We need a 5-inch FPV racing quadcopter for the catalogue, sold assembled to club pilots through hobby shops. They add a battery, a handset and goggles. Figure on 1,000 a year, and try to keep parts plus our labour near 150 euros each. We're a small radio-control aircraft workshop, so mind two things: our router has no extraction for conductive dust, and the moulding press won't fill a wall under 0.8 mm. The motors, speed controller and flight controller should be ours, because spares are where we earn. Camera, video and radio gear we buy.

It runs on 14.8 V. The four-cell pack is about 75 x 35 x 35 mm, weighs 180 g, has an XT60 plug, and gets swapped between heats without tools. I want 9 N from each propeller at full throttle, and less than 350 g for the aircraft without its pack. With propellers on and pack off it has to drop into a case tray of 330 x 300 mm, 65 mm deep. Owners swap bits, so stick to the usual fits: 5 mm propeller bore, motors on M3 screws at 16 and 19 mm, boards on M3 at 30.5 mm square, and a 19 mm micro camera with M2 side holes. The camera should tilt from level to 60 degrees up.

It'll be flown outdoors in dry weather, and it'll be crashed. It often ends up on its back, say from half a metre, and neither the boards nor the lens should take that knock. When whatever carries a motor snaps, the owner should be able to change it with hand tools and no soldering iron.

# The design

**Loads first**

My mass budget is 325 g dry, so with the 180 g pack the aircraft weighs 505 g, or 5 N. Four rotors at 9 N give 36 N, about seven times that. In a hover each rotor lifts 1.2 N, so full thrust sizes the arms. The other case is the turnover: a fall of 0.5 m stopped in 10 mm is 50 times the weight, about 250 N on whatever stands highest.

**Four discs round a narrow body**

The propeller sweeps 129 mm. A body built round the 19 mm camera comes to 31 mm wide. In a square X with 110 mm arms the motors stand 78 mm out, and the discs reach to 13 mm from the centre line, inside the body's 15.5 mm half width. Arms of 119 mm would cure that, but the outline becomes 298 mm square, 2 mm short of the tray's limit, and the arms are longer and softer.

I keep 110 mm and set the arms 40 degrees off the lateral axis. The motors then stand 84.3 mm out and 70.7 mm fore and aft. The discs pass 4 mm from the nose plates and 12 mm from each other, and the outline is 298 x 271 mm.

The pack goes underneath. On top it would take every turnover and cover the radio gear.

**An arm that can be changed in a field**

A frame cut in one piece saves screws, but one snapped arm then means stripping the whole aircraft. I use four separate arms between a 2 mm main plate and a 3 mm clamp plate, with two M3 screws each. The arm is the same on both faces, so one pattern turned over serves all four corners, which helps the cost. The roots leave a 21 mm channel across the middle for a 20 mm battery strap.

Our router could cut phenolic laminate, which insulates. But at 7 GPa and with 81 mm free, the tip of an 11 x 4 mm arm would rise about 4 mm at full thrust. With about 34 g of motor and propeller on it, the arm would shake near 40 Hz, where the flight controller has to work. A 6 mm arm would cut the rise to a third, but for 17 g more.

So arms and plates are carbon-epoxy. Its dust conducts, so an outside shop cuts it. With the weave along the arm I count on 55 GPa: the tip of the 11 x 4 mm arm rises 0.5 mm, and it shakes near 116 Hz. The weakest section runs across the root through the stack screw's hole, where 7.3 mm of width is left. With 9 N at 69 mm, 621 N mm over 19.5 mm³ gives 32 MPa. I assume that carbon stands 500 MPa in bending, or 140 N at the tip, where phenolic would snap at 28 N. The twist, 9 N at 55 mm, comes on top, so samples must be broken. A hard crash can still snap an arm.

**The cage**

The speed controller is 41 mm wide over its motor tabs, wider than the body. The 2 mm side plates therefore arch over the boards, and the motor wires come in beneath the arch. Two aluminium standoffs and two milled blocks tie the plates together at 27 mm. Four screws from below, through printed skids, hold the whole cage on.

The canopy slides onto the standoffs. It carries antenna, aerials and receiver, and the edges of its opening stop the lens at level and at 67 degrees. A mould for it would have to be paid back over 1,000 pieces a year, so I print it in PETG. The camera pivots on one M2 screw a side, which also clamps it.

**Motors**

A geared motor would add a pinion and something to strip, so the propeller sits straight on an outrunner. At 2,300 rpm a volt the constant is 60 / (2π x 2,300) = 4.15 mN m an ampere. A bought wound stator, 22 mm across and 5 mm tall, gives 0.10 N m at 24 A and 0.125 at 30 A. Fourteen magnets run 0.25 mm outside it in a mild steel ring, which carries their flux.

Base and bell are turned and milled from 7075. Two 4 x 9 x 4 mm bearings sit with their centres 7.5 mm apart. The middle of the propeller's hub is 11.8 mm above the upper one, so a side load there reaches that bearing 2.6 times over: the price of a short motor. The shaft is pressed into the bell and slides through the bearings. With its clip off, the bell lifts out by hand. The M5 stub is turned in one with the bell, and clockwise rotors get left-hand threads so that drag tightens every nut.

The bell is open for cooling. That suits dry weather, but grit can get in.

**Propellers**

Three polycarbonate blades, moulded. A knife-thin trailing edge would fly better, but the press stops at 0.8 mm. The inner blade leans up to 35 degrees, so an edge of 0.8 mm upright would be only 0.66 mm square to the surface. Both edges and the tip are therefore 1 mm upright, and 1 x cos 35° = 0.82 mm that way. It may cost thrust. I estimate 0.117 N m at 25,000 rpm, still to be tested. That is 28 A a motor and 113 A in all: more than the motors' steady rating and the plug's 60 A, so full throttle is for bursts. After 2 s the flight controller has to ease the motors back to 60 A in all. That time is my first setting; a heat test of plug, speed controller and motors, with bursts in a row, has to confirm or shorten it.

**Boards and wires**

A single board would be lower, but one burnt transistor would scrap the gyro too. I stack speed controller, flight controller and bought video transmitter on four M3 x 35 screws. The flight controller floats on silicone grommets to keep the motors' shake from the gyro. Motor wires lie on the arms under a band of tape. The battery wires drop through a window in the tail, and two bends keep a pull off their joints. A 1,000 µF capacitor sits across the supply. There is no fuse; the plug isolates. Carbon conducts, so the shop rounds the plates' edges, and the wires get braided sleeves wherever they can rub on them. Carbon also screens radio. The antenna sits at the tail, mostly behind the side plates, and in flight the aerials stand above them; a range test has to show that this is enough.

**Building and mending**

Plates and arms go together first, then motors, boards and the finished cage. The antenna and camera leads have slack, so the cage can lie beside the stack while they are plugged in.

To change an arm, take off the cage and one stack nut, draw two screws from below, cut the tape and undo four motor screws. The motor moves to the new arm with its wires still soldered.

**Check against the brief**

- 9 N a propeller: to be tested on a thrust stand, in bursts only. After 2 s the 60 A limit cuts it; the buyer has yet to say whether that will do, or plug and motors must grow.
- Under 350 g: 325 g by budget, and more with the pack's cradle; to be weighed with it.
- Tray: met. 298 x 271 mm, and 58 mm high at the side plates with the aerials stowed, for 330 x 300 x 65 mm.
- Pack: the swap is met, with an XT60 lead and a 200 mm strap for a 150 mm girth. The pack's protection is missed. It hangs below the skids, so it takes the landings, and a crushed lithium pack can burn. It needs a tough cradle round its underside and ends, strapped on with it; drop tests must set the wall, within the 25 g of mass that are left.
- Standard fits: met. The arm's slots take both motor spacings, the propeller's bore is 5.1 mm, the boards' M3 holes are 30.5 mm apart, and the 19 mm camera hangs on M2 screws.
- Tilt: met, 0 to 67 degrees for the 60 asked.
- On its back: the boards' screw ends lie 11 mm or more below the side plates' top edges. The lens is covered on flat ground only. At 67 degrees its rim reaches 19 + 23 sin 67° + 6.6 cos 67° = 42.8 mm over the main plate, and the side plates beside it reach 44.3 mm, so it lies 1.5 mm deep. Near 15 degrees it lies only about 0.4 mm inside their sloping nose. Rough ground can reach it, so drops on turf and gravel must set how much the plates grow. The cage under 250 N is to be tested.
- Arm change without soldering: met.
- Dry weather: no rain seal is needed; a dusty run must show whether the open bells need a mesh.
- Conductive dust: met, since the carbon is cut outside. The 0.8 mm wall: met as drawn, with 0.82 mm square to the surface at the steepest blade edge. That leaves the mould 0.02 mm of tolerance; if the first shots don't fill, the edges must grow.
- 1,000 a year at 150 euros: not costed, and carbon plates from outside will add to it; quotes must settle it before release. One arm pattern, flat routed plates, a printed canopy and bells that differ only in thread and a dimple all serve it.
- Made by us: the motors, round a bought stator, and both controllers, whose circuits are still to be designed.

The worst weakness is the bare pack under the aircraft, which takes every hard landing. PETG also cracks where a rubbery canopy would bend, so one in TPU must join the drop tests. I wouldn't release the aircraft for flight like this.

The model that follows has no cradle, no braided sleeves on the wires, no tubes for the aerials and no circuits on our boards. These, the lens's cover, the quotes and the open tests hold up the aircraft's release.

design.py (build123d, millimetres) builds the pieces and their assembly, and ends with product, the parts list, where each made piece names the folder of its shop programs. Its other words: bodies: what moves as one, the first standing still; joins: how the copies of a body hold; joints: a tree, each at 0 in the pose drawn; holds_by: the pair that keeps a setting, or hand, or load; stops: copies that meet at the end of a range; cables: drawn only; order: each copy with the way it comes from, and how far; show: about six seconds of the product at work; along: threaded on before the wire is fixed; in_place: wound, tied or threaded where it sits; yearly: how many are made in a year; spec: the ratings, loads, sizes and flows of such a product; drives: what moves each axis; tools: tool points with their payload; balances: it walks, flies, swims or balances; tolerances: datums, sizes and fits that matter, by piece. Part 1 of 2:

FILE: design.py
"""The nose points to -y, +x is the aircraft's left."""

import math

from build123d import *


# ---- Layout
WHEELBASE, ARM_ANGLE = 220, 40  # a wide X: each arm stands 40 degrees off the lateral axis
REACH = WHEELBASE / 2
STRAP_T, PAD_T, CLAMP_T, ARM_T, PLATE_T = 2, 2, 3, 4, 2
CLAMP_Z = STRAP_T + PAD_T
ARM_Z = CLAMP_Z + CLAMP_T
ARM_TOP = ARM_Z + ARM_T
DECK = ARM_TOP + PLATE_T  # top of the main plate
CORNERS = [(-1, 1), (-1, -1), (1, 1), (1, -1)]  # rotors 1 to 4: rear right, front right, rear left, front left
BLADE_AT = [56, 77, 108, 50]  # where a blade of each rotor points
SPOKE_AT = [-4, 46, 102, 42]
M3_CLEAR, M2_CLEAR = 3.2, 2.2
STACK = 30.5 / 2  # standard 30.5 mm flight stack pattern
ROOT_SCREW = (5, 15.5)  # second screw of each arm; its tip stays inside its press nut
SUNK_HEAD_D, HEAD_SUNK = 6.72, 0.2  # ISO 10642 M3: the heads over the battery lie below the clamp plate's face

# ---- Frame. Outlines are corners (x, y, radius)
ARM_W = 11
ARM_PAD = [(-20, ARM_W / 2, 30), (-7.5, 12.2, 5), (0, 8.8, 6), (9, 12.4, 9), (19.2, 8.4, 1.8), (13.4, 4.8, 4), (10.6, 0, 6)]  # half, from the motor's axis
ROOT_Y, ROOT_GAP = (10.5, 21), 0.2  # the roots meet on the centre line and leave a channel for the strap
MOTOR_HOLES = (16, 19)  # standard 22 mm motor foot: M3 in a cross
CLIP_HOLE = 8
BODY_W, NOSE_Y, TAIL_Y = 31, -55.5, 59
EAR_X, NOTCH_X = 22, 17.5
EAR = [(NOTCH_X, 9.5, 2), (EAR_X, 12, 2), (EAR_X, 23, 2), (BODY_W / 2, 29.5, 6)]
TAIL_WINDOW = [(0, 35.5, 4), (9.5, 27, 2), (9.5, 46, 2)]  # half
CLAMP_EDGE = [(NOTCH_X, 9.5, 2), (20, 11.5, 2), (20, 22, 4)]  # quarter
VENT_D = 12  # under the speed controller
PRESS_NUT_D, PRESS_NUT_H, PRESS_SHANK_D, PRESS_SHANK_L = 6.3, 1.5, 4.2, 1.6
KNURL = 0.08  # the straight knurl of a press nut is drawn as a plain, oversize shank
PAD_EDGE, PAD_HOLE = [(NOTCH_X, 11.5, 2), (11.5, 11.5, 2), (11.5, 22, 3)], 6.8  # quarter; as wide as the battery, and every screw stays free
SKID_W, SKID_T = 9, 4
SKID_POCKET_D, SKID_POCKET = 6.2, 2.2  # the screw heads lie sunk, so that the skids take the ground

# ---- Cage. Corners are (y, height over the main plate, radius)
CAGE_W = BODY_W - 2 * PLATE_T
SIDE_OUTLINE = [(56, 0, 1), (56, 23.7, 13), (23, 36.2, 110), (-48.8, 46.6, 24), (-61, 26.3, 4), (-67, 23.3, 3.5),  # the large round covers the lens's rim at every tilt
                (-60.5, 13, 30), (-50.5, 1.5, 8), (-27.5, 1.5, 12), (-20.5, 22, 18), (-13, 32.6, 13), (8, 31.9, 80), (45.7, 21.5, 15), (45.7, 0, 1)]
CRESCENT = [(-29, 24.5, 1.2), (-35, 33, 10), (-49.5, 33.5, 10), (-55.5, 21.5, 3), (-46.8, 17, 1), (-47.8, 26.5, 5), (-39, 28.3, 9), (-32, 23.6, 1.2)]
PIVOT = (-37, 19)
ARC_SLOT_R, ARC_SLOT_W, ARC_SLOT_FROM, ARC_SLOT_SPAN = 6.3, 2.2, 175, 95
STANDOFFS = [(46, 22.5), (-32.5, 36.7)]
STANDOFF_D, SIDE_THREAD, DRILL_PAST = 5, 5, 1.2
BLOCK_Y, BLOCK_AXIS, BLOCK_W, BLOCK_SCREW_X = (51, -47), 6.5, 8, 4  # the blocks tie the cage to the main plate
BLOCK_H, BLOCK_CHAMFER = BLOCK_AXIS + BLOCK_W / 2, 1.5
ROOF = [(49, 24.7, 0), (23, 34.7, 110), (-21, 41.2, 200), (-52, 39.6, 18), (-60.3, 26, 3), (-65, 24, 2), (-64.8, 20, 3), (-53.5, 6, 1), (-51.5, 8, 1),
        (-58, 17, 4), (-56, 25, 10), (-49, 36.8, 14), (-21, 38.8, 160), (22.4, 32.4, 110), (47, 22.8, 0)]
PRINT_PLAY = 0.3
CANOPY_W, SLEEVE_D, SLEEVE_BORE = CAGE_W - PRINT_PLAY, 8, STANDOFF_D + PRINT_PLAY
LENS_WINDOW_Y, LENS_WINDOW_W, LENS_WINDOW_R, CHIN_R = -37.3, 17.4, 7.5, 5
ROOF_SLOT, ROOF_SLOT_PITCH, ROOF_SLOT_Y = (10, 2.6), (9.4, 18), 0.6
ROOF_OVAL, ROOF_OVAL_Y = (10, 6.5), 34.3
ANTENNA_TIP, ANTENNA_RISE = (65.9, 22.3), 25
ANTENNA_D, ANTENNA_L, STEM_D, STEM_L = 17, 13, 6, 5.5
TIE_W, TIE_T, TIE_HEAD = 2.5, 1, (3.5, 4.5)  # a cable tie on the stem, behind the holder's floor
HOLDER_SIZE, HOLDER_R, HOLDER_FROM, HOLDER_L = (21.6, 20.6), 8.5, 4, 11
HOLDER_GRIP = 0.1  # the holder is tight on the antenna, which its floor and the tie stop both ways
DIMPLE_D, DIMPLE_AT, DIMPLE_DEPTH = 7, 10, 0.6
SOCKET_TIP, SOCKET_SPLAY, SOCKET_RISE = (10.2, 53.1, 32.7), 25, 32
SOCKET_D, SOCKET_BORE, SOCKET_L = 6.4, 2.9, 15  # for standard 3 mm aerial tubes
SOCKET_DEPTH, PASSAGE_D = 8, 1.6  # the receiver's aerials come through from the cage, over the rear standoff
RECEIVER, RECEIVER_AT = (11, 16, 4), (-16, 36.6)  # on a level seat under the roof, in the air from the lens window

# ---- Camera: standard 19 mm micro case, M2 side holes, M12 lens
TILT, TILT_MIN, TILT_MAX = 42, 0, 67
CAMERA_W, CAMERA_BACK, CAMERA_FRONT, CAMERA_NECK = 19, 5, 6, 13
LENS_D, LENS_THREAD, LENS_FRONT = 14, 12, 23
CAMERA_THREAD = 5
LIP_Z = PIVOT[1] - LENS_D / 2  # the level lens rests on the canopy's lip

# ---- Motor 2205, 2300 rpm/V. Heights are over the arm
BELL_D, BASE_D, BASE_T = 27.8, 26, 3
SCALLOP_D, SCALLOP_AT = 10, 13.5
SHAFT_D, BEARING_D, BEARING_W, BEARING_LAND, BALL_D, BALL_CIRCLE = 4, 9, 4, 5.6, 1.6, 6.5  # 684 bearings
BEARING_Z, TUBE_BORE, TUBE_D, TUBE_FOOT_D = (0.2, 7.7), 8, 11, 12
BEARING_SEAT, JOURNAL_D = BEARING_D - 0.01, SHAFT_D - 0.01  # N7 and g6: the shaft slides in, and the bell lifts off once the clip is out
TUBE_TOP = BEARING_Z[1] + BEARING_W
STATOR_D, STATOR_H, STATOR_Z, TEETH = 22, 5, 5.3, 12
YOKE_D, TOOTH_W, SHOE_T, SHOE_GAP = 13.4, 1.7, 0.8, 1.4
COIL = [(7, 3.4, 6.8), (9.2, 4.5, 7.6), (10, 4.2, 7)]  # radius, width, height
MAGNETS, MAGNET_W, MAGNET_H, AIR_GAP = 14, 4.2, 5.7, 0.25
COMB_H, COMB_SLOT = 1.5, MAGNET_W + 0.05  # teeth on the lip keep the magnets on their pitch
RING_BORE, RING_Z, RING_H, BOND, LEAD_IN = 26, 4.6, 7.4, 0.04, 0.3  # bore
SPIGOT_D, SPIGOT_L = RING_BORE + 0.03, 1.6  # the ring is pressed on the bell, with retaining compound
PUTTY_T, PUTTY_H, PUTTY_SPAN = 0.6, 1.2, 20  # each finished rotor is spun and trimmed to G6.3; the dab's place and size vary
RING_TOP = RING_Z + RING_H
LIP_T, RIM_BORE, RIM_T = 1, 23, 1
WASHER_T, CLIP_T, CLIP_D, GROOVE_D = 0.5, 0.6, 7, 3.2  # DIN 6799 3.2
BELL_UNDER = TUBE_TOP + WASHER_T
CLIP_Z = BEARING_Z[0] - WASHER_T - CLIP_T
GROOVE_W = CLIP_T + 0.1  # the spare width is the rotor's end float
GROOVE_Z = CLIP_Z + CLIP_T - GROOVE_W
SHAFT_END, SPINDLE_D, SPINDLE_L, SPINDLE_FIT = -2.2, 3, 4.2, 0.02  # the press fit and its hole end in the hub, under the solid stub
REAM_PAST, DRILL_PAST_REAM, DRILL_POINT = 0.1, 0.5, 0.9
SEAT_Z, SEAT_D = 18, 11
CROWN = [(10.8, 16.9), (12.7, 15.6), (13.4, 13.1), (BELL_D / 2, 12.6)]  # its last step is the chamfer round the rim
SPOKES, SPOKE_ROOT, SPOKE_TIP, SPOKE_R = 3, 5.4, 2.4, 2.2
SPOKE_SLOT_W, SPOKE_SLOT = 1.6, (5.9, 9.9)
STUB_D, STUB_TOP, STUB_THREAD = 5, 32.3, 8.5  # standard M5 propeller shaft
STUB_ROOT_R = 0.4
STUB_DOT_D = 1.4  # a dimple in the tip tells the left-hand thread

# ---- Propeller, 5.1 x 3.5 inch. Rows: radius, leading edge (across, up), trailing edge (across, up), thickness
HUB_D, HUB_H, HUB_BORE, HUB_DRAFT = 12.8, 7, 5.1, 0.5
HUB_POCKET_D, HUB_POCKET_AT, HUB_POCKET_DEPTH, HUB_LEAD_IN = 1.8, 4.5, 5, 0.5  # the lead-in clears the stub's root
BLADES, EDGE_T, CAMBER = 3, 1, 0.045  # both edges are round; 1 upright is 0.82 square to the steep inner blade, and the mould fills 0.8 (thinner would fly better)
BLADE = [(4, 3, 5, -2.8, 2.2, 2.8), (8, 4.6, 5.9, -4.4, 1.2, 2.4), (13, 6.3, 7, -6.2, 0.6, 1.9), (21, 7.4, 7.6, -7.2, 0.8, 1.5), (31, 7.6, 7.5, -5.9, 1.9, 1.3),
         (42, 6.9, 7, -4.3, 3.2, 1.2), (52, 5.3, 6.3, -3.7, 3.9, 1.1), (59, 3.3, 5.6, -3.3, 4.1, 1), (63, 1.3, 5, -2.9, 4.1, 1), (64.6, -0.3, 4.7, -2.3, 4.3, 1)]
NUT_FLANGE_D, NUT_AF, NUT_HEX_H, NUT_H = 11.4, 8, 4.2, 5.8

# ---- Stack
BOARD_W, BOARD_T, VTX_T, SPACER_D = 36.5, 1.6, 1, 6
SPACERS = (2.5, 5.5, 3.5)
GROMMET_HOLE, GROMMET_BORE, GROMMET_FLANGE = 4, 3.1, 2  # standard M3 soft mounts keep the motors' shake from the gyro
ESC_Z = DECK + PRESS_NUT_H + SPACERS[0]
ESC_TOP = ESC_Z + BOARD_T
FC_Z = ESC_TOP + SPACERS[1] + GROMMET_FLANGE
FC_TOP = FC_Z + BOARD_T
VTX_Z = FC_TOP + GROMMET_FLANGE + SPACERS[2]
VTX_TOP = VTX_Z + VTX_T
TAB_Y, TAB_W, TAB_X = (2.9, 7.6, 12.3), 3.5, (17.5, 20.5)  # six motor tabs a side
BATTERY_TAB_W, BATTERY_TAB_END, BATTERY_WIRE_X, BATTERY_BEAD_Y = 18, 27, 4.6, 23.7
POLE_GAP = 3  # bare laminate between the battery's two lands
CAP_D, CAP_L, CAP_Y, CAP_RISE, CAP_PITCH, CAP_LEG_Y, CAP_LEG_D, CAP_HOLE = 10, 20, 22.4, 9, 5, 19.6, 0.6, 0.8
BEDDING = (POLE_GAP, 4.5)  # silicone between the battery joints, which carries the capacitor
UFL_AT, UFL_D, UFL_H, UFL_TAIL = (6, 13), 2, 1.2, 4  # standard U.FL coaxial socket
VTX_NOTCH_X, VTX_NOTCH_W, SHIELD = 12, 22, (21, 20, 2.4)
JST_DEPTH, JST_H, JST_IN, JST_OUT = 4.25, 2.9, 3, 1.6  # JST SH, 1 mm pitch
PLUG_GRIP = 0.02
# Sockets: ways, middle of the mouth on its board, the way it faces, and whether it hangs under the board
SOCKETS = {"esc": (8, (0, -17.6, ESC_TOP), -90, False), "fc": (8, (0, -17.6, FC_Z), -90, True),
           "spare": (6, (-17.5, 4.4, FC_TOP), 180, False), "video": (6, (-17.5, -7, FC_TOP), 180, False),
           "camera": (3, (0, -17.6, FC_TOP), -90, False), "receiver": (4, (17.5, 6.5, FC_TOP), 0, False),
           "vtx": (6, (-5, -5.5, VTX_Z), 180, True)}

# ---- Leads and strap
PHASE_D, PHASE_PITCH, PHASE_SHIFT, BATTERY_D, SIGNAL_D, COAX_D = 1.8, 1.9, 1.4, 3.5, 0.7, 1.1
TAPE_L, TAPE_T, TAPE_FROM, TAPE_LIFT = 19, 0.3, {1: 40, -1: 34}, 2.4
SHRINK_FROM, SHRINK_L, SHRINK_T = 90, 7, 0.4
STRAP_W = 20  # standard 20 mm battery strap; its overlap is drawn as one closed, slack loop
STRAP_TOP = ARM_Z + STRAP_T + 0.2
STRAP_LOOP = [(23.5, 0, 3.9), (23.5, STRAP_TOP, 3.9), (-20, STRAP_TOP, 6), (-42, 25, 7), (-53, 15, 5.3), (-29, 6, 8), (-22, 0, 6)]
BUCKLE_AT, BUCKLE = 0.64, (11, 27, 4.6)
XT60_AT, XT60_TURN = (-22.5, 84), 112  # standard XT60 plug
XT60_W, XT60_H, XT60_L, XT60_COVER_L, XT60_PITCH = 15.7, 8.2, 13, 9.5, 7.2

UP = (Align.CENTER, Align.CENTER, Align.MIN)
DOWN = (Align.CENTER, Align.CENTER, Align.MAX)
UNDER = Rot(180, 0, 0)
STACK_HOLES = [(sx * STACK, sy * STACK) for sx, sy in CORNERS]
ROOT_HOLES = [(sx * ROOT_SCREW[0], sy * ROOT_SCREW[1]) for sx, sy in CORNERS]
BLOCK_HOLES = [(s * BLOCK_SCREW_X, y) for y in BLOCK_Y for s in (-1, 1)]
SIDE_HOLES = STANDOFFS + [(y, BLOCK_AXIS) for y in BLOCK_Y]


def polar(r, degrees):
    return r * math.cos(math.radians(degrees)), r * math.sin(math.radians(degrees))


FOOT_HOLES = [polar(MOTOR_HOLES[k % 2] / 2, 45 + 90 * k) for k in range(4)]


def outline(corners):
    """A face of straights and tangent arcs through corners (x, y, radius)."""
    points, ends, edges = [Vector(c[0], c[1]) for c in corners], [], []
    for k, point in enumerate(points):
        back, on = (points[k - 1] - point).normalized(), (points[(k + 1) % len(points)] - point).normalized()
        r, half = corners[k][2], math.acos(back.dot(on)) / 2
        ends.append((point + back * r / math.tan(half), point + (back + on).normalized() * r * (1 / math.sin(half) - 1), point + on * r / math.tan(half)))
    for k, (start, middle, end) in enumerate(ends):
        edges.append(Edge.make_line(ends[k - 1][2], start))
        if corners[k][2]:
            edges.append(Edge.make_three_point_arc(start, middle, end))
    face = Face(Wire(edges))
    return face if face.normal_at().Z > 0 else -face


def flipped_x(corners):
    return [(-x, y, r) for x, y, r in reversed(corners) if x]


def flipped_y(corners):
    return [(x, -y, r) for x, y, r in reversed(corners) if y]


def four_quarters(corners):
    side = flipped_y(corners) + corners
    return side + flipped_x(side)


def half_section(points):
    """The face (radius, height) that is revolved about z."""
    return Face(Wire.make_polygon([(r, 0, z) for r, z in points]))


def on_arm(along, across):
    """A point of the rear left arm, from the middle of the frame."""
    return tuple(a + b for a, b in zip(polar(along, ARM_ANGLE), polar(across, ARM_ANGLE + 90)))


# ======== Frame
def make_arm():
    """Lies as the rear left arm; the other hand is the same piece turned over."""
    def edge_at(y, across):
        return on_arm((y - on_arm(0, across)[1]) / polar(1, ARM_ANGLE)[1], across)
    pad = [(*on_arm(REACH + u, v), r) for u, v, r in flipped_y(ARM_PAD)[::-1] + ARM_PAD[::-1]]
    root = [(*edge_at(ROOT_Y[1], ARM_W / 2), 4), (ROOT_GAP / 2, ROOT_Y[1], 1), (ROOT_GAP / 2, ROOT_Y[0], 1), (*edge_at(ROOT_Y[0], -ARM_W / 2), 4)]
    with BuildPart() as arm:
        with BuildSketch():
            add(outline(pad + root))
            with Locations((STACK, STACK), ROOT_SCREW):
                Circle(M3_CLEAR / 2, mode=Mode.SUBTRACT)
            with Locations(on_arm(REACH, 0)):
                Circle(CLIP_HOLE / 2, mode=Mode.SUBTRACT)
                with PolarLocations(sum(MOTOR_HOLES) / 4, 4, ARM_ANGLE + 45):
                    SlotCenterToCenter((MOTOR_HOLES[1] - MOTOR_HOLES[0]) / 2, M3_CLEAR, mode=Mode.SUBTRACT)
        extrude(amount=ARM_T)
    return arm.part


def make_main_plate():
    side = [(BODY_W / 2, NOSE_Y, 6)] + flipped_y(EAR) + EAR + [(BODY_W / 2, TAIL_Y, 6)]
    with BuildPart() as plate:
        with BuildSketch():
            add(outline(side + flipped_x(side)))
            add(outline(TAIL_WINDOW + flipped_x(TAIL_WINDOW)), mode=Mode.SUBTRACT)
            Circle(VENT_D / 2, mode=Mode.SUBTRACT)
            with Locations(*STACK_HOLES, *ROOT_HOLES):
                Circle(PRESS_SHANK_D / 2, mode=Mode.SUBTRACT)
            with Locations(*BLOCK_HOLES):
                Circle(M3_CLEAR / 2, mode=Mode.SUBTRACT)
        extrude(amount=PLATE_T)
    return plate.part


def make_clamp_plate():
    """Lies with its countersinks up, and is fitted turned over."""
    with BuildPart() as plate:
        extrude(outline(four_quarters(CLAMP_EDGE)), CLAMP_T)
        with Locations(*[(x, y, CLAMP_T) for x, y in STACK_HOLES + ROOT_HOLES]):
            CounterSinkHole(M3_CLEAR / 2, SUNK_HEAD_D / 2 + HEAD_SUNK, CLAMP_T, 90)
    return plate.part


def make_battery_pad():
    with BuildPart() as pad:
        with BuildSketch():
            add(outline(four_quarters(PAD_EDGE)))
            with Locations(*ROOT_HOLES):
                Circle(PAD_HOLE / 2, mode=Mode.SUBTRACT)
        extrude(amount=PAD_T)
    return pad.part


def make_skid():
    with BuildPart() as skid:
        with BuildSketch():
            RectangleRounded(BODY_W - 1, SKID_W, 1.5)
        extrude(amount=SKID_T)
        chamfer(skid.faces().sort_by(Axis.Z)[0].edges(), 0.5)
        with Locations(UNDER):
            with GridLocations(2 * BLOCK_SCREW_X, 0, 2, 1):
                CounterBoreHole(M3_CLEAR / 2 + 0.1, SKID_POCKET_D / 2, SKID_POCKET, SKID_T)
    return skid.part


# ======== Cage
def make_side_plate():
    with BuildPart() as plate:
        with BuildSketch():
            add(outline(SIDE_OUTLINE))
            add(outline(CRESCENT), mode=Mode.SUBTRACT)
            SlotArc(Edge.make_circle(ARC_SLOT_R, Plane(origin=PIVOT), ARC_SLOT_FROM, ARC_SLOT_FROM + ARC_SLOT_SPAN), ARC_SLOT_W, mode=Mode.SUBTRACT)
            with Locations(*SIDE_HOLES):
                Circle(M3_CLEAR / 2, mode=Mode.SUBTRACT)
            with Locations(PIVOT):
                Circle(M2_CLEAR / 2, mode=Mode.SUBTRACT)
        extrude(amount=PLATE_T)
    return plate.part


def side_thread():
    """The blind M3 hole of a side screw, with its drilled end."""
    floor = -SIDE_THREAD - DRILL_PAST
    with BuildPart() as hole:
        revolve(half_section([(0, 0), (1.5, 0), (1.5, -SIDE_THREAD), (1.25, -SIDE_THREAD), (1.25, floor), (0, floor - 0.75)]), Axis.Z)
    return hole.part


def make_standoff():
    with BuildPart() as standoff:
        Cylinder(STANDOFF_D / 2, CAGE_W, align=UP)
        chamfer(standoff.edges().filter_by(GeomType.CIRCLE), 0.3)
        with Locations(Pos(0, 0, CAGE_W), UNDER):
            add(side_thread(), mode=Mode.SUBTRACT)
    return standoff.part


def make_cage_block():
    with BuildPart() as block:
        Box(CAGE_W, BLOCK_W, BLOCK_H, align=UP)
        chamfer(block.edges().filter_by(Axis.X).group_by(Axis.Z)[-1], BLOCK_CHAMFER)
        with GridLocations(2 * BLOCK_SCREW_X, 0, 2, 1):
            Cylinder(3 / 2, BLOCK_H, align=UP, mode=Mode.SUBTRACT)
        with Locations(*[Plane((s * CAGE_W / 2, 0, BLOCK_AXIS), z_dir=(s, 0, 0)) for s in (-1, 1)]):
            add(side_thread(), mode=Mode.SUBTRACT)
    return block.part


def antenna_plane():
    """At the antenna's cap, z pointing into the canopy."""
    back, up = polar(1, ANTENNA_RISE)
    return Plane((0, *ANTENNA_TIP), x_dir=(1, 0, 0), z_dir=(0, -back, -up))


def camera_plane(tilt):
    """At the pivot, z along the lens."""
    ahead, up = polar(1, tilt)
    return Plane((0, *PIVOT), x_dir=(1, 0, 0), z_dir=(0, -ahead, up))


def aerial_plane(side):
    """At the mouth of an aerial socket, z pointing out of it."""
    level, up = polar(1, SOCKET_RISE)
    back, out = polar(level, SOCKET_SPLAY)
    return Plane((side * SOCKET_TIP[0], *SOCKET_TIP[1:]), z_dir=(side * out, back, up))


def make_canopy():
    with BuildPart() as canopy:
        with BuildSketch(Plane.YZ):
            add(outline(ROOF))
            with Locations(*STANDOFFS):
                Circle(SLEEVE_D / 2)
            with Locations(RECEIVER_AT):
                Rectangle(RECEIVER[1] + 1, 2, align=(Align.CENTER, Align.MIN))
        extrude(amount=CANOPY_W / 2, both=True)
        with BuildSketch(antenna_plane().offset(HOLDER_FROM)):
            RectangleRounded(*HOLDER_SIZE, HOLDER_R)
        extrude(amount=HOLDER_L)
        fillet(canopy.faces().filter_by(antenna_plane()).sort_by(Axis.Y)[-1].outer_wire().edges(), 0.7)
        with Locations(antenna_plane() * Pos(0, HOLDER_SIZE[1] / 2 - DIMPLE_DEPTH, DIMPLE_AT) * Rot(-90, 0, 0)):
            Cylinder(DIMPLE_D / 2, 2 * DIMPLE_DEPTH, align=UP, mode=Mode.SUBTRACT)
        with Locations(aerial_plane(-1), aerial_plane(1)):
            Cylinder(SOCKET_D / 2, SOCKET_L, align=DOWN)
            CounterBoreHole(PASSAGE_D / 2, SOCKET_BORE / 2, SOCKET_DEPTH, SOCKET_L + 3)
        with Locations(antenna_plane()):
            Cylinder((ANTENNA_D - HOLDER_GRIP) / 2, ANTENNA_L, align=UP, mode=Mode.SUBTRACT)
            Cylinder((STEM_D + PRINT_PLAY) / 2, HOLDER_FROM + HOLDER_L, align=UP, mode=Mode.SUBTRACT)
        with BuildSketch(Plane.YZ):
            with Locations(*STANDOFFS):
                Circle(SLEEVE_BORE / 2)
        extrude(amount=CANOPY_W / 2, both=True, mode=Mode.SUBTRACT)
        with BuildSketch(Plane.XY.offset(PIVOT[1])):
            with Locations((0, LENS_WINDOW_Y)):
                RectangleRounded(LENS_WINDOW_W, 40, LENS_WINDOW_R, align=(Align.CENTER, Align.MAX))
            with Locations((0, ROOF_SLOT_Y)):
                with GridLocations(*ROOF_SLOT_PITCH, 2, 3):
                    SlotOverall(*ROOF_SLOT, rotation=90)
            with Locations((0, ROOF_OVAL_Y)):
                SlotOverall(*ROOF_OVAL, rotation=90)
        extrude(amount=30, mode=Mode.SUBTRACT)
        with BuildSketch(Plane.XZ.offset(LENS_WINDOW_R - LENS_WINDOW_Y)):
            with Locations((0, LIP_Z)):
                RectangleRounded(LENS_WINDOW_W, LENS_WINDOW_W, CHIN_R, align=(Align.CENTER, Align.MIN))
        extrude(amount=30, mode=Mode.SUBTRACT)
    return canopy.part


def make_antenna():
    with BuildPart() as antenna:
        Cylinder(ANTENNA_D / 2, ANTENNA_L, align=UP)
        fillet(antenna.edges().filter_by(GeomType.CIRCLE), 0.8)
        Cylinder(STEM_D / 2, ANTENNA_L + STEM_L, align=UP)
    return antenna.part


def make_antenna_tie():
    with BuildPart() as tie:
        with BuildSketch(Plane.XY.offset(HOLDER_FROM + HOLDER_L)):
            Circle(STEM_D / 2 + TIE_T)
            with Locations((-STEM_D / 2, 0)):
                RectangleRounded(*TIE_HEAD, 0.6, align=(Align.MAX, Align.CENTER))
            Circle(STEM_D / 2, mode=Mode.SUBTRACT)
        extrude(amount=TIE_W)
    return tie.part


def make_camera():
    with BuildPart() as case:
        with BuildSketch(Plane.XY.offset(-CAMERA_BACK)):
            RectangleRounded(CAMERA_W, CAMERA_W, 2.5)
        extrude(amount=CAMERA_BACK + CAMERA_FRONT)
        fillet(case.faces().sort_by(Axis.Z)[-1].edges(), 1.5)
        with Locations((0, 0, CAMERA_FRONT)):
            Cone(LENS_D / 2 + 1, LENS_D / 2, CAMERA_NECK - CAMERA_FRONT, align=UP)
            Cylinder(LENS_THREAD / 2, CAMERA_NECK, align=UP, mode=Mode.SUBTRACT)
        with Locations(*[Plane((s * CAMERA_W / 2, 0, 0), z_dir=(s, 0, 0)) for s in (-1, 1)]):
            Cylinder(2 / 2, CAMERA_THREAD, align=DOWN, mode=Mode.SUBTRACT)
    return case.part


def make_lens():
    r, neck = LENS_D / 2, LENS_THREAD / 2
    with BuildPart() as lens:
        revolve(half_section([(0, CAMERA_FRONT), (neck, CAMERA_FRONT), (neck, CAMERA_NECK), (r, CAMERA_NECK), (r, CAMERA_NECK + 2), (neck, CAMERA_NECK + 2),
                              (neck, LENS_FRONT - 5), (r, LENS_FRONT - 4.5), (r, LENS_FRONT - 0.4), (r - 0.4, LENS_FRONT), (r - 2, LENS_FRONT),
                              (r - 2.4, LENS_FRONT - 1.4), (0, LENS_FRONT - 1.4)]), Axis.Z)
    return lens.part


def make_lens_glass():
    with BuildPart() as glass:
        with BuildSketch(Plane.XZ):
            with BuildLine():
                Polyline((0, LENS_FRONT - 0.2), (0, LENS_FRONT - 1.4), (LENS_D / 2 - 2.4, LENS_FRONT - 1.4), (LENS_D / 2 - 2.4, LENS_FRONT - 1))
                TangentArc((0, LENS_FRONT - 0.2), (LENS_D / 2 - 2.4, LENS_FRONT - 1), tangent=(1, 0))
            make_face()
        revolve(axis=Axis.Z)
    return glass.part


# ======== Motor
def make_motor_base():
    seat, bore, lower, upper = BEARING_SEAT / 2, TUBE_BORE / 2, BEARING_Z[0] + BEARING_W, BEARING_Z[1]
    with BuildPart() as base:
        revolve(half_section([(seat + 0.3, 0), (BASE_D / 2, 0), (BASE_D / 2, BASE_T - 0.8), (BASE_D / 2 - 0.8, BASE_T), (TUBE_FOOT_D / 2, BASE_T),
                              (TUBE_FOOT_D / 2, STATOR_Z), (TUBE_D / 2, STATOR_Z), (TUBE_D / 2, TUBE_TOP - 0.3), (TUBE_D / 2 - 0.3, TUBE_TOP),
                              (seat + 0.3, TUBE_TOP), (seat, TUBE_TOP - 0.3), (seat, upper), (bore, upper), (bore, lower), (seat, lower), (seat, 0.3)]), Axis.Z)
        with PolarLocations(SCALLOP_AT, 4):
            Cylinder(SCALLOP_D / 2, BASE_T, align=UP, mode=Mode.SUBTRACT)
        with Locations(*FOOT_HOLES):
            Cylinder(3 / 2, BASE_T, align=UP, mode=Mode.SUBTRACT)
    return base.part


def make_stator_core():
    with BuildPart() as core:
        with BuildSketch(Plane.XY.offset(STATOR_Z)):
            Circle(STATOR_D / 2)
            Circle(STATOR_D / 2 - SHOE_T, mode=Mode.SUBTRACT)
            with PolarLocations(STATOR_D / 2, TEETH, 180 / TEETH):
                Rectangle(4 * SHOE_T, SHOE_GAP, mode=Mode.SUBTRACT)
            with PolarLocations((STATOR_D + YOKE_D) / 4 - SHOE_T / 2, TEETH):
                Rectangle((STATOR_D - YOKE_D) / 2, TOOTH_W)
            Circle(YOKE_D / 2)
            Circle((TUBE_D + BOND) / 2, mode=Mode.SUBTRACT)
        extrude(amount=STATOR_H)
    return core.part


def make_winding():
    # Each coil is drawn as one lump of copper
    middle = STATOR_Z + STATOR_H / 2
    with BuildPart() as coil:
        for r, w, h in COIL:
            with BuildSketch(Plane.YZ.offset(r)):
                with Locations((0, middle)):
                    RectangleRounded(w, h, 0.42 * w)
        loft(ruled=True)
        with Locations((0, 0, middle)):
            Box(STATOR_D, TOOTH_W, STATOR_H, mode=Mode.SUBTRACT)
    with BuildPart() as winding:
        with BuildSketch(Plane.XY.offset(STATOR_Z - 0.8)):  # the links from coil to coil
            Circle(COIL[0][0] + 0.6)
            Circle(TUBE_FOOT_D / 2 + 0.4, mode=Mode.SUBTRACT)
        extrude(amount=0.6)
        with PolarLocations(0, TEETH):
            add(coil.part)
    return winding.part


def make_bell_ccw():
    stub, spigot, foot, hole = STUB_D / 2, SPIGOT_D / 2, RING_TOP - SPIGOT_L, SPINDLE_D / 2
    floor = BELL_UNDER + SPINDLE_L + REAM_PAST + DRILL_PAST_REAM
    with BuildPart() as bell:
        revolve(half_section([(0, STUB_TOP), (stub - 0.5, STUB_TOP), (stub, STUB_TOP - 0.5), (stub, SEAT_Z), (SEAT_D / 2, SEAT_Z), *CROWN,
                              (BELL_D / 2, RING_TOP), (spigot, RING_TOP), (spigot, foot + LEAD_IN), (spigot - LEAD_IN, foot), (RIM_BORE / 2, foot),
                              (RIM_BORE / 2, BELL_UNDER), (hole + LEAD_IN, BELL_UNDER), (hole, BELL_UNDER + LEAD_IN), (hole, floor), (0, floor + DRILL_POINT)]), Axis.Z)
        fillet(bell.edges().filter_by(GeomType.CIRCLE).filter_by_position(Axis.Z, SEAT_Z - 0.1, SEAT_Z + 0.1).sort_by(SortBy.RADIUS)[0], STUB_ROOT_R)
        extrude(Pos(0, 0, RING_TOP + RIM_T) * bell_windows(BELL_D + 6), SEAT_Z - RING_TOP, mode=Mode.SUBTRACT)
        extrude(Pos(0, 0, BELL_UNDER) * bell_windows(RIM_BORE), RIM_T, mode=Mode.SUBTRACT)
        with BuildSketch(Plane.XY.offset(BELL_UNDER)):
            with PolarLocations(sum(SPOKE_SLOT) / 2, SPOKES):
                SlotOverall(SPOKE_SLOT[1] - SPOKE_SLOT[0], SPOKE_SLOT_W)
        extrude(amount=SEAT_Z - BELL_UNDER, mode=Mode.SUBTRACT)
    return bell.part


def make_bell_cw():
    with BuildPart() as bell:
        add(make_bell_ccw())
        with Locations((0, 0, STUB_TOP)):
            Cone(0, STUB_DOT_D / 2, STUB_DOT_D / 2, align=DOWN, mode=Mode.SUBTRACT)
    return bell.part


def bell_windows(outside):
    """What is cut away between the spokes, out to that diameter."""
    slope = (SPOKE_ROOT - SPOKE_TIP) / (BELL_D - SEAT_D)
    root, tip = (SPOKE_ROOT + slope * SEAT_D) / 2, SPOKE_TIP / 2 - slope * 4
    with BuildSketch() as windows:
        Circle(outside / 2)
        Circle(SEAT_D / 2, mode=Mode.SUBTRACT)
        with PolarLocations(0, SPOKES):
            Polygon((0, -root), (BELL_D / 2 + 4, -tip), (BELL_D / 2 + 4, tip), (0, root), align=None, mode=Mode.SUBTRACT)
        fillet([v for v in windows.vertices() if math.hypot(v.X, v.Y) < BELL_D / 2], SPOKE_R)
    return windows.sketch


def make_rotor_ring():
    with BuildPart() as ring:
        with Locations((0, 0, RING_Z)):
            Cylinder(BELL_D / 2, RING_H, align=UP)
            Cylinder(RING_BORE / 2, RING_H, align=UP, mode=Mode.SUBTRACT)
        chamfer(ring.edges().filter_by(GeomType.CIRCLE).group_by(SortBy.RADIUS)[0], LEAD_IN)
    return ring.part


def make_magnet_lip():
    comb, foot, top = (RING_BORE - BOND) / 2, RING_Z - LIP_T, RING_Z + COMB_H
    with BuildPart() as lip:
        revolve(half_section([(RIM_BORE / 2, foot), (BELL_D / 2 - 0.3, foot), (BELL_D / 2, foot + 0.3), (BELL_D / 2, RING_Z), (comb, RING_Z),
                              (comb, top - LEAD_IN), (comb - LEAD_IN, top), (RIM_BORE / 2, top)]), Axis.Z)
        with BuildSketch(Plane.XY.offset(RING_Z)):
            with PolarLocations((RIM_BORE + RING_BORE) / 4, MAGNETS):
                Rectangle(RING_BORE - RIM_BORE, COMB_SLOT)
        extrude(amount=COMB_H, mode=Mode.SUBTRACT)
    return lip.part


def make_magnet():
    with BuildPart() as magnet:
        with BuildSketch(Plane.XY.offset(RING_Z)):
            Circle((RING_BORE - BOND) / 2)
            Circle(STATOR_D / 2 + AIR_GAP, mode=Mode.SUBTRACT)
            Rectangle(RING_BORE, MAGNET_W, align=(Align.MIN, Align.CENTER), mode=Mode.INTERSECT)
        extrude(amount=MAGNET_H)
    return magnet.part


def make_balancing_putty():
    wall, foot = RIM_BORE / 2, BELL_UNDER - PUTTY_H
    with BuildPart() as putty:
        revolve(half_section([(wall, foot), (wall, BELL_UNDER), (wall - PUTTY_T, BELL_UNDER), (wall - PUTTY_T, foot + PUTTY_T / 2)]), Axis.Z, PUTTY_SPAN)
    return putty.part


def make_shaft():
    r, spindle, top = JOURNAL_D / 2, (SPINDLE_D + SPINDLE_FIT) / 2, BELL_UNDER + SPINDLE_L
    groove = (GROOVE_Z, GROOVE_Z + GROOVE_W)
    with BuildPart() as shaft:
        revolve(half_section([(0, SHAFT_END), (r - LEAD_IN, SHAFT_END), (r, SHAFT_END + LEAD_IN), (r, groove[0]), (GROOVE_D / 2, groove[0]), (GROOVE_D / 2, groove[1]),
                              (r, groove[1]), (r, BELL_UNDER), (spindle, BELL_UNDER), (spindle, top - LEAD_IN), (spindle - LEAD_IN, top), (0, top)]), Axis.Z)
    return shaft.part


def ball_row():
    # A bearing's balls are drawn as one ring, with the outer race
    return Pos(0, 0, BEARING_W / 2) * Torus(BALL_CIRCLE / 2, BALL_D / 2, mode=Mode.PRIVATE)


def make_bearing_outer_ring():
    with BuildPart() as ring:
        add(make_ring(BEARING_LAND, BEARING_D, BEARING_W))
        add(ball_row())
    return ring.part


def make_bearing_inner_ring():
    with BuildPart() as ring:
        add(make_ring(SHAFT_D, BEARING_LAND, BEARING_W))
        add(ball_row(), mode=Mode.SUBTRACT)
    return ring.part


def make_ring(bore, outside, height):
    """Bearing rings, washers and spacers."""
    with BuildPart() as ring:
        Cylinder(outside / 2, height, align=UP)
        Cylinder(bore / 2, height, align=UP, mode=Mode.SUBTRACT)
    return ring.part


def make_clip():
    with BuildPart() as clip:
        with BuildSketch():
            Circle(CLIP_D / 2)
            Circle(GROOVE_D / 2, mode=Mode.SUBTRACT)
            Rectangle(CLIP_D, 0.85 * GROOVE_D, align=(Align.MIN, Align.CENTER), mode=Mode.SUBTRACT)
        extrude(amount=CLIP_T)
    return clip.part


# ======== Propeller
def camber_point(row, f):
    """Between the blade's back and face, at the share f of the chord from the leading edge."""
    r, lead_y, lead_z, trail_y, trail_z, _ = row
    return Vector(r, lead_y + (trail_y - lead_y) * f, lead_z + (trail_z - lead_z) * f + 4 * f * (1 - f) * CAMBER * (lead_y - trail_y))


def blade_section(row):
    """An aerofoil, thickest at 40% of its chord, with a round nose and a round trailing edge."""
    end, shares = EDGE_T / 2 / (row[1] - row[3]), [k / 6 for k in range(7)]
    halves = [Vector(0, 0, EDGE_T + (row[-1] - EDGE_T) * f ** 0.7 * (1 - f) / 0.32) / 2 for f in shares]
    back, face = ([camber_point(row, end + f * (1 - 2 * end)) + half * side for f, half in zip(shares, halves)] for side in (1, -1))
    return Face(Wire([Edge.make_spline(back, parameters=shares), Edge.make_three_point_arc(back[-1], camber_point(row, 1), face[-1]),
                      Edge.make_spline(face[::-1], parameters=shares), Edge.make_three_point_arc(face[0], camber_point(row, 0), back[0])]))


def hub_pockets():
    """They keep the hub's wall even."""
    with BuildPart() as pockets:
        with Locations((0, 0, HUB_H)):
            with PolarLocations(HUB_POCKET_AT, 2 * BLADES, 30):
                Cone(HUB_POCKET_D / 2 - 2 * HUB_POCKET_DEPTH * math.tan(math.radians(HUB_DRAFT)), HUB_POCKET_D / 2, HUB_POCKET_DEPTH, align=DOWN)
    return pockets.part


def make_propeller_ccw(hollow=True):
    with BuildPart() as blade:
        loft([blade_section(row) for row in BLADE])
    with BuildPart() as propeller:
        Cone(HUB_D / 2, HUB_D / 2 - HUB_H * math.tan(math.radians(HUB_DRAFT)), HUB_H, rotation=(0, 0, 60), align=UP)
        with PolarLocations(0, BLADES):
            add(blade.part)
        if hollow:
            add(hub_pockets(), mode=Mode.SUBTRACT)
            with Locations(UNDER):
                CounterSinkHole(HUB_BORE / 2, HUB_BORE / 2 + HUB_LEAD_IN, HUB_H, 90)
    return propeller.part


def make_propeller_cw():
    with BuildPart() as propeller:
        add(make_propeller_ccw())
        mirror(about=Plane.XZ, mode=Mode.REPLACE)
    return propeller.part


def make_propeller_nut():
    with BuildPart() as nut:
        with BuildSketch():
            RegularPolygon(NUT_AF / 2, 6, major_radius=False)
        extrude(amount=NUT_HEX_H)
        revolve(half_section([(0, 0), (NUT_FLANGE_D / 2, 0), (NUT_FLANGE_D / 2, 0.7), (NUT_AF / 2 - 0.2, 1.5), (NUT_AF / 2 - 0.2, NUT_H - 0.7),
                              (NUT_AF / 2 - 0.9, NUT_H), (0, NUT_H)]), Axis.Z)
        Cylinder(STUB_D / 2, NUT_H, align=UP, mode=Mode.SUBTRACT)
    return nut.part


# ======== Boards
def make_speed_controller():
    with BuildPart() as board:
        with BuildSketch() as edge:
            RectangleRounded(BOARD_W, BOARD_W, 3)
            with Locations(*[(sx * sum(TAB_X) / 2, sy * y) for sx, sy in CORNERS for y in TAB_Y]):
                RectangleRounded(TAB_X[1] - TAB_X[0], TAB_W, 0.4)
            RectangleRounded(BATTERY_TAB_W, BATTERY_TAB_END, 1, align=(Align.CENTER, Align.MIN))
            fillet([v for v in edge.vertices() if abs(max(abs(v.X), abs(v.Y)) - BOARD_W / 2) < 1e-3 and min(abs(v.X), abs(v.Y)) < STACK - 0.5], 0.5)
            with Locations(*STACK_HOLES):
                Circle(M3_CLEAR / 2, mode=Mode.SUBTRACT)
            with Locations(*[(s * CAP_PITCH / 2, CAP_LEG_Y) for s in (-1, 1)]):
                Circle(CAP_HOLE / 2, mode=Mode.SUBTRACT)
        extrude(amount=BOARD_T)
    return board.part


def make_flight_controller():
    with BuildPart() as board:
        with BuildSketch():
            RectangleRounded(BOARD_W, BOARD_W, 3)
            with Locations(*STACK_HOLES):
                Circle(GROMMET_HOLE / 2, mode=Mode.SUBTRACT)
        extrude(amount=BOARD_T)
    return board.part


def make_grommet():
    """z = 0 is the board's underside."""
    with BuildPart() as grommet:
        with Locations((0, 0, -GROMMET_FLANGE), (0, 0, BOARD_T)):
            Cylinder(SPACER_D / 2, GROMMET_FLANGE, align=UP)
        fillet(grommet.edges().filter_by(GeomType.CIRCLE), 0.3)
        Cylinder(GROMMET_HOLE / 2, BOARD_T, align=UP)
        Hole(GROMMET_BORE / 2)
    return grommet.part


def make_video_transmitter():
    with BuildPart() as board:
        with BuildSketch():
            RectangleRounded(BOARD_W, BOARD_W, 3)
            with GridLocations(2 * VTX_NOTCH_X + BOARD_W, 0, 2, 1):
                RectangleRounded(BOARD_W, VTX_NOTCH_W, 2, mode=Mode.SUBTRACT)
            with Locations(*STACK_HOLES):
                Circle(M3_CLEAR / 2, mode=Mode.SUBTRACT)
        extrude(amount=VTX_T)
        with Locations((*UFL_AT, VTX_T)):
            Cylinder(UFL_D / 2, UFL_H, align=UP)
    return board.part


def make_antenna_plug():
    with BuildPart() as plug:
        with Locations((0, 0, 0.3)):
            Cylinder(UFL_D / 2 + 0.4, UFL_H + 0.8, align=UP)
        with Locations((0, 0, UFL_H + 0.2)):
            Box(1.6, UFL_TAIL, 1.6, align=(Align.CENTER, Align.MIN, Align.CENTER))
        Cylinder((UFL_D - PLUG_GRIP) / 2, UFL_H, align=UP, mode=Mode.SUBTRACT)
    return plug.part


def make_block(length, width, height):
    """The transmitter's shield and the sleeved receiver."""
    with BuildPart() as block:
        Box(length, width, height, align=UP)
        fillet(block.edges().group_by(Axis.Z)[-1] + block.edges().filter_by(Axis.Z), 0.5)
    return block.part


def make_socket(ways):
    """Its mouth is at the origin and faces +x."""
    with BuildPart() as socket:
        Box(JST_DEPTH, ways + 2, JST_H, align=(Align.MAX, Align.CENTER, Align.MIN))
        with Locations((0, 0, JST_H / 2)):
            Box(JST_IN, ways + 0.8, JST_H - 1.1, align=(Align.MAX, Align.CENTER, Align.CENTER), mode=Mode.SUBTRACT)
    return socket.part


def make_plug(ways):
    with BuildPart() as plug:
        with Locations((0, 0, JST_H / 2)):
            Box(JST_IN, ways + 0.8 + PLUG_GRIP, JST_H - 1.1, align=(Align.MAX, Align.CENTER, Align.CENTER))
            Box(JST_OUT, ways + 2, JST_H - 0.4, align=(Align.MIN, Align.CENTER, Align.CENTER))
    return plug.part


def make_bead(length, width, height):
    """The solder on a tab."""
    with BuildPart() as bead:
        with BuildSketch():
            RectangleRounded(length, width, 0.45 * min(length, width))
        extrude(amount=height)
        fillet(bead.faces().sort_by(Axis.Z)[-1].edges(), 0.4 * min(length, width))
    return bead.part


def make_capacitor():
    with BuildPart() as capacitor:
        with Locations(Plane((0, CAP_Y, CAP_RISE), z_dir=(0, 1, 0))):
            Cylinder(CAP_D / 2, CAP_L, align=UP)
        fillet(capacitor.edges().filter_by(GeomType.CIRCLE), 0.6)
        for x in (-CAP_PITCH / 2, CAP_PITCH / 2):
            with BuildLine() as leg:
                FilletPolyline((x, CAP_LEG_Y, -BOARD_T - 0.5), (x, CAP_LEG_Y, CAP_RISE), (x, CAP_Y + 1, CAP_RISE), radius=1.5)
            with BuildSketch(Plane.XY.offset(-BOARD_T - 0.5)):
                with Locations((x, CAP_LEG_Y)):
                    Circle(CAP_LEG_D / 2)
            sweep(path=leg.wire())
    return capacitor.part


def make_bedding():
    with BuildPart() as bedding:
        with Locations((0, BATTERY_TAB_END - BEDDING[1] / 2, 0)):
            Box(*BEDDING, CAP_RISE, align=UP)
        with Locations(Plane((0, CAP_Y, CAP_RISE), z_dir=(0, 1, 0))):
            Cylinder(CAP_D / 2, CAP_L, align=UP, mode=Mode.SUBTRACT)
    return bedding.part


# ======== Leads and strap
def xt60_section(grow):
    w, h = XT60_W / 2 + grow, XT60_H / 2 + grow
    return Plane.YZ * outline([(w, h, 0.6), (2.6 - w, h, 0.6), (-w, h - 2.6, 0.6), (-w, 2.6 - h, 0.6), (2.6 - w, -h, 0.6), (w, -h, 0.6)])


def xt60_tongue():
    """The round tongue on which the cover snaps."""
    with BuildPart() as tongue:
        with Locations((XT60_COVER_L + 3, 0, 0)):
            Cylinder(4.2, XT60_H)
    return tongue.part


def make_battery_plug():
    """Along +x from the back of its cover."""
    with BuildPart() as plug:
        extrude(Pos(XT60_COVER_L) * xt60_section(0), XT60_L, dir=(1, 0, 0))
        extrude(Pos(XT60_COVER_L) * xt60_section(0.3), 1, dir=(1, 0, 0))
        add(xt60_tongue())
        extrude(Pos(XT60_COVER_L + XT60_L) * xt60_section(-0.9), 8, dir=(-1, 0, 0), mode=Mode.SUBTRACT)
        with BuildSketch(Plane.YZ.offset(XT60_COVER_L)):
            with GridLocations(XT60_PITCH, 0, 2, 1):
                Circle(3.5 / 2)
        extrude(amount=XT60_L - 1)
    return plug.part


def make_plug_cover():
    with BuildPart() as cover:
        with BuildSketch(Plane.YZ):
            RectangleRounded(XT60_W - 2, XT60_H - 1, 2.5)
        with BuildSketch(Plane.YZ.offset(XT60_COVER_L)):
            RectangleRounded(XT60_W, XT60_H, 2)
        loft()
        add(xt60_tongue(), mode=Mode.SUBTRACT)
        with BuildSketch(Plane.YZ):
            with GridLocations(XT60_PITCH, 0, 2, 1):
                Circle(BATTERY_D / 2 + 0.3)
        extrude(amount=XT60_COVER_L, mode=Mode.SUBTRACT)
        with Locations((XT60_COVER_L / 2, 0, 0)):
            with GridLocations(2, 0, 3, 1):
                with Locations((0, 0, XT60_H / 2), (0, 0, -XT60_H / 2)):
                    Box(0.6, XT60_W / 2, 1.2, mode=Mode.SUBTRACT)
    return cover.part


def make_tape():
    """Along +x from its inner end, where the wires rise; z = 0 is the arm's top."""
    def section(x, lift, grow):
        w, crown, top = ARM_W / 2 + grow, PHASE_SHIFT + 1.5 * PHASE_PITCH + grow + 0.3, PHASE_D + 0.2 + lift + grow
        return Face(Wire.make_polygon([(x, y, z) for y, z in [(-w, -ARM_T - grow), (w, -ARM_T - grow), (w, grow), (crown, top), (-crown, top), (-w, grow)]]))
    stations = [(0, TAPE_LIFT), (TAPE_L / 2, 0), (TAPE_L, 0)]
    with BuildPart() as tape:
        loft([section(x, lift, TAPE_T) for x, lift in stations], ruled=True)
        loft([section(x, lift, 0) for x, lift in stations], ruled=True, mode=Mode.SUBTRACT)
    return tape.part


def make_lead_sleeve():
    with BuildPart() as sleeve:
        with BuildSketch(Plane.YZ):
            with Locations((0, PHASE_D / 2 + SHRINK_T)):
                SlotCenterToCenter(2 * PHASE_PITCH, PHASE_D + 2 * SHRINK_T)
                SlotCenterToCenter(2 * PHASE_PITCH, PHASE_D, mode=Mode.SUBTRACT)
        extrude(amount=SHRINK_L)
    return sleeve.part


def make_strap():
    with BuildPart() as strap:
        with BuildSketch(Plane.XZ):
            add(outline(STRAP_LOOP))
            offset(amount=-STRAP_T, mode=Mode.SUBTRACT)
        extrude(amount=STRAP_W / 2, both=True)
    return strap.part


def make_buckle():
    with BuildPart() as buckle:
        with BuildSketch():
            RectangleRounded(*BUCKLE[:2], 2.5)
            RectangleRounded(BUCKLE[0] - 5, STRAP_W + 0.6, 0.5, mode=Mode.SUBTRACT)
        extrude(amount=BUCKLE[2] / 2, both=True)
        fillet(buckle.faces().sort_by(Axis.Z)[-1].outer_wire().edges() + buckle.faces().sort_by(Axis.Z)[0].outer_wire().edges(), 1)
        Box(BUCKLE[0], STRAP_W + 0.6, STRAP_T, mode=Mode.SUBTRACT)
    return buckle.part

# ======== Fasteners
def make_screw(d, length, head_d, head_h):
    with BuildPart() as screw:
        with BuildSketch(Plane.XZ):
            with BuildLine():
                Polyline((0.22 * head_d, head_h), (0, head_h), (0, -length), (0.38 * d, -length), (d / 2, 0.12 * d - length), (d / 2, 0), (head_d / 2, 0), (head_d / 2, 0.25))
                RadiusArc((head_d / 2, 0.25), (0.22 * head_d, head_h), -0.45 * head_d)
            make_face()
        revolve(axis=Axis.Z)
        with BuildSketch(Plane.XY.offset(head_h)):
            if d == 3:
                RegularPolygon(1, 6, major_radius=False)
            else:
                Rectangle(0.9 * d, 0.25 * d)
                Rectangle(0.25 * d, 0.9 * d)
        extrude(amount=-0.65 * head_h, mode=Mode.SUBTRACT)
    return screw.part


def make_button_screw(length):
    return make_screw(3, length, 5.7, 1.65)


def make_countersunk_screw(length):
    """Its origin is the middle of the head's flat face."""
    head = SUNK_HEAD_D / 2
    with BuildPart() as screw:
        revolve(half_section([(0, 0), (head, 0), (1.5, 1.5 - head), (1.5, 0.3 - length), (1.2, -length), (0, -length)]), Axis.Z)
        with BuildSketch():
            RegularPolygon(1, 6, major_radius=False)
        extrude(amount=-1.3, mode=Mode.SUBTRACT)
    return screw.part


def make_press_nut():
    with BuildPart() as nut:
        Cylinder(PRESS_NUT_D / 2, PRESS_NUT_H, align=UP)
        Cylinder((PRESS_SHANK_D + KNURL) / 2, PRESS_SHANK_L, align=DOWN)
        Cylinder(3 / 2, 4 * PRESS_NUT_H, mode=Mode.SUBTRACT)
    return nut.part


def make_stack_nut():
    with BuildPart() as nut:
        with BuildSketch():
            RegularPolygon(5.5 / 2, 6, major_radius=False, rotation=30)
        extrude(amount=2.4)
        with Locations((0, 0, 2.4)):
            Cone(2.6, 2.2, 1.6, align=UP)
        Hole(3 / 2)
    return nut.part


# ======== Places
def arm_place(sx, sy):
    """On the arm's top at the middle of the frame, x along the arm."""
    x, y = polar(1, ARM_ANGLE)
    return Pos(0, 0, ARM_TOP) * Rot(0, 0, math.degrees(math.atan2(sy * y, sx * x)))


def side_place(x, y, z, way):
    return Plane((x, y, DECK + z), x_dir=(0, 1, 0), z_dir=(way, 0, 0)).location


def socket_place(name):
    _, at, facing, hangs = SOCKETS[name]
    return Pos(*at) * Rot(0, 0, facing) * Rot(180 * hangs, 0, 0)


def buckle_place():
    start, end = (Vector(x, 0, z) for x, z, _ in STRAP_LOOP[-3:-1])
    plane = Plane(start + (end - start) * BUCKLE_AT, x_dir=end - start, z_dir=(end - start).cross(Vector(0, 1, 0)))
    return plane.offset(STRAP_T / 2).location


MOTORS = [arm_place(sx, sy) * Pos(REACH) for sx, sy in CORNERS]
BELLS = [Pos(motor.position) * Rot(0, 0, turn) for motor, turn in zip(MOTORS, SPOKE_AT)]
PROPELLERS = [Pos(motor.position) * Pos(0, 0, SEAT_Z) * Rot(0, 0, turn) for motor, turn in zip(MOTORS, BLADE_AT)]
CLOCKWISE, ANTICLOCKWISE = (0, 3), (1, 2)
CAMERA = Pos(0, 0, DECK) * camera_plane(TILT).location
ANTENNA = Pos(0, 0, DECK) * antenna_plane().location
RADIO = Pos(0, RECEIVER_AT[0], DECK + RECEIVER_AT[1]) * Rot(0, 180, 0)
XT60 = Pos(*XT60_AT, XT60_H / 2 + 0.3) * Rot(0, 0, XT60_TURN)

if __name__ == "__main__":
    arm, side_plate, standoff, cage_block, skid = make_arm(), make_side_plate(), make_standoff(), make_cage_block(), make_skid()
    base, core, winding, shaft = make_motor_base(), make_stator_core(), make_winding(), make_shaft()
    bell_cw, bell_ccw, putty, grommet = make_bell_cw(), make_bell_ccw(), make_balancing_putty(), make_grommet()
    ring, lip, magnet, clip, nut = make_rotor_ring(), make_magnet_lip(), make_magnet(), make_clip(), make_propeller_nut()
    outer, inner = make_bearing_outer_ring(), make_bearing_inner_ring()
    washer, camera_spacer = make_ring(SHAFT_D + 0.1, BEARING_LAND, WASHER_T), make_ring(M2_CLEAR, 5, (CAGE_W - CAMERA_W) / 2)
    propeller_cw, propeller_ccw = make_propeller_cw(), make_propeller_ccw()
    screw = {length: make_button_screw(length) for length in (6, 7, 10)}
    arm_screw, stack_screw = make_countersunk_screw(10), make_countersunk_screw(35)
    camera_screw, press_nut, stack_nut = make_screw(2, 10, 4, 1.6), make_press_nut(), make_stack_nut()
    spacer = [make_ring(M3_CLEAR, SPACER_D, length) for length in SPACERS]
    socket, plug = ({ways: make(ways) for ways in (3, 4, 6, 8)} for make in (make_socket, make_plug))
    phase_bead, battery_bead, tape, sleeve = make_bead(2.6, 2.8, 2), make_bead(5, 4.4, 3.4), make_tape(), make_lead_sleeve()
    arm_places = [Pos(0, 0, ARM_Z + ARM_T * (sx != sy)) * Rot(180 * (sy < 0), 180 * (sx < 0), 0) for sx, sy in CORNERS]

    assembly = Compound(children=[
        Pos(0, 0, ARM_TOP) * make_main_plate(),  # Main plate-1
        Pos(0, 0, ARM_Z) * UNDER * make_clamp_plate(),  # Clamp plate-1
        *[place * arm for place in arm_places],  # Arm
        *[Pos(x, y, DECK) * press_nut for x, y in STACK_HOLES + ROOT_HOLES],  # Press nut
        *[Pos(x, y, CLAMP_Z + HEAD_SUNK) * UNDER * stack_screw for x, y in STACK_HOLES],  # Stack screw
        *[Pos(x, y, CLAMP_Z + HEAD_SUNK) * UNDER * arm_screw for x, y in ROOT_HOLES],  # Arm screw
        Pos(0, 0, STRAP_T) * make_battery_pad(),  # Battery pad-1
        Pos(0, 0, 0) * make_strap(),  # Strap-1
        buckle_place() * make_buckle(),  # Buckle-1
        *[side_place(x, 0, 0, 1) * side_plate for x in (-BODY_W / 2, CAGE_W / 2)],  # Side plate
        *[side_place(-CAGE_W / 2, y, z, 1) * standoff for y, z in STANDOFFS],  # Standoff
        *[Pos(0, y, DECK) * cage_block for y in BLOCK_Y],  # Cage block
        *[side_place(s * BODY_W / 2, y, z, s) * screw[6] for s in (-1, 1) for y, z in SIDE_HOLES],  # Side screw
        *[Pos(0, y, ARM_TOP - SKID_T) * skid for y in BLOCK_Y],  # Skid
        *[Pos(x, y, ARM_TOP - SKID_T + SKID_POCKET) * UNDER * screw[10] for x, y in BLOCK_HOLES],  # Cage screw
        Pos(0, 0, DECK) * make_canopy(),  # Canopy-1
        ANTENNA * make_antenna(),  # Antenna-1
        ANTENNA * make_antenna_tie(),  # Antenna tie-1
        CAMERA * make_camera(),  # Camera-1
        CAMERA * make_lens(),  # Lens-1
        CAMERA * make_lens_glass(),  # Lens glass-1
        *[side_place(s * CAMERA_W / 2, *PIVOT, s) * camera_spacer for s in (-1, 1)],  # Camera spacer
        *[side_place(s * BODY_W / 2, *PIVOT, s) * camera_screw for s in (-1, 1)],  # Camera screw
        *[motor * base for motor in MOTORS],  # Motor base
        *[motor * Pos(x, y, -ARM_T) * UNDER * screw[7] for motor in MOTORS for x, y in FOOT_HOLES],  # Motor screw
        *[motor * core for motor in MOTORS],  # Stator core
        *[motor * winding for motor in MOTORS],  # Winding
        *[motor * Pos(0, 0, z) * outer for motor in MOTORS for z in BEARING_Z],  # Bearing outer ring
        *[motor * Pos(0, 0, z) * inner for motor in MOTORS for z in BEARING_Z],  # Bearing inner ring
        *[place * shaft for place in BELLS],  # Shaft
        *[BELLS[k] * bell_cw for k in CLOCKWISE],  # Bell CW
        *[BELLS[k] * bell_ccw for k in ANTICLOCKWISE],  # Bell CCW
        *[place * ring for place in BELLS],  # Rotor ring
        *[place * lip for place in BELLS],  # Magnet lip
        *[place * Rot(0, 0, k * 360 / MAGNETS) * magnet for place in BELLS for k in range(MAGNETS)],  # Magnet
        *[place * Rot(0, 0, -PUTTY_SPAN / 2) * putty for place in BELLS],  # Balancing putty
        *[place * Pos(0, 0, z) * washer for place in BELLS for z in (CLIP_Z + CLIP_T, TUBE_TOP)],  # Shaft washer
        *[motor * Pos(0, 0, CLIP_Z) * clip for motor in MOTORS],  # Shaft clip
        *[PROPELLERS[k] * propeller_cw for k in CLOCKWISE],  # Propeller CW
        *[PROPELLERS[k] * propeller_ccw for k in ANTICLOCKWISE],  # Propeller CCW
        *[PROPELLERS[k] * Pos(0, 0, HUB_H) * nut for k in CLOCKWISE],  # Black nut
        *[PROPELLERS[k] * Pos(0, 0, HUB_H) * nut for k in ANTICLOCKWISE],  # Silver nut
        *[Pos(x, y, DECK + PRESS_NUT_H) * spacer[0] for x, y in STACK_HOLES],  # Lower spacer
        Pos(0, 0, ESC_Z) * make_speed_controller(),  # Speed controller-1
        *[Pos(x, y, ESC_TOP) * spacer[1] for x, y in STACK_HOLES],  # Middle spacer
        Pos(0, 0, FC_Z) * make_flight_controller(),  # Flight controller-1
        *[Pos(x, y, FC_Z) * grommet for x, y in STACK_HOLES],  # Grommet
        *[Pos(x, y, FC_TOP + GROMMET_FLANGE) * spacer[2] for x, y in STACK_HOLES],  # Upper spacer
        Pos(0, 0, VTX_Z) * make_video_transmitter(),  # Video transmitter-1
        Pos(0, 0, VTX_TOP) * make_block(*SHIELD),  # Transmitter shield-1
        socket_place("vtx") * socket[6],  # Transmitter socket-1
        *[Pos(x, y, VTX_TOP) * stack_nut for x, y in STACK_HOLES],  # Stack nut
        RADIO * make_block(*RECEIVER),  # Receiver-1
        *[socket_place(name) * socket[8] for name in ("esc", "fc")],  # Stack socket
        *[socket_place(name) * plug[8] for name in ("esc", "fc")],  # Stack plug
        *[socket_place(name) * socket[6] for name in ("video", "spare")],  # Side socket
        *[socket_place(name) * plug[6] for name in ("video", "vtx")],  # Video plug
        socket_place("camera") * socket[3],  # Camera socket-1
        socket_place("camera") * plug[3],  # Camera plug-1
        socket_place("receiver") * socket[4],  # Receiver socket-1
        socket_place("receiver") * plug[4],  # Receiver plug-1
        Pos(*UFL_AT, VTX_TOP) * make_antenna_plug(),  # Antenna plug-1
        Pos(0, 0, ESC_TOP) * make_capacitor(),  # Capacitor-1
        Pos(0, 0, ESC_TOP) * make_bedding(),  # Capacitor bedding-1
        *[Pos(sx * (TAB_X[1] - 1.7), sy * y, ESC_TOP) * phase_bead for sx, sy in CORNERS for y in TAB_Y],  # Phase joint
        *[Pos(s * BATTERY_WIRE_X, BATTERY_BEAD_Y, ESC_TOP) * battery_bead for s in (-1, 1)],  # Battery joint
        XT60 * make_battery_plug(),  # Battery plug-1
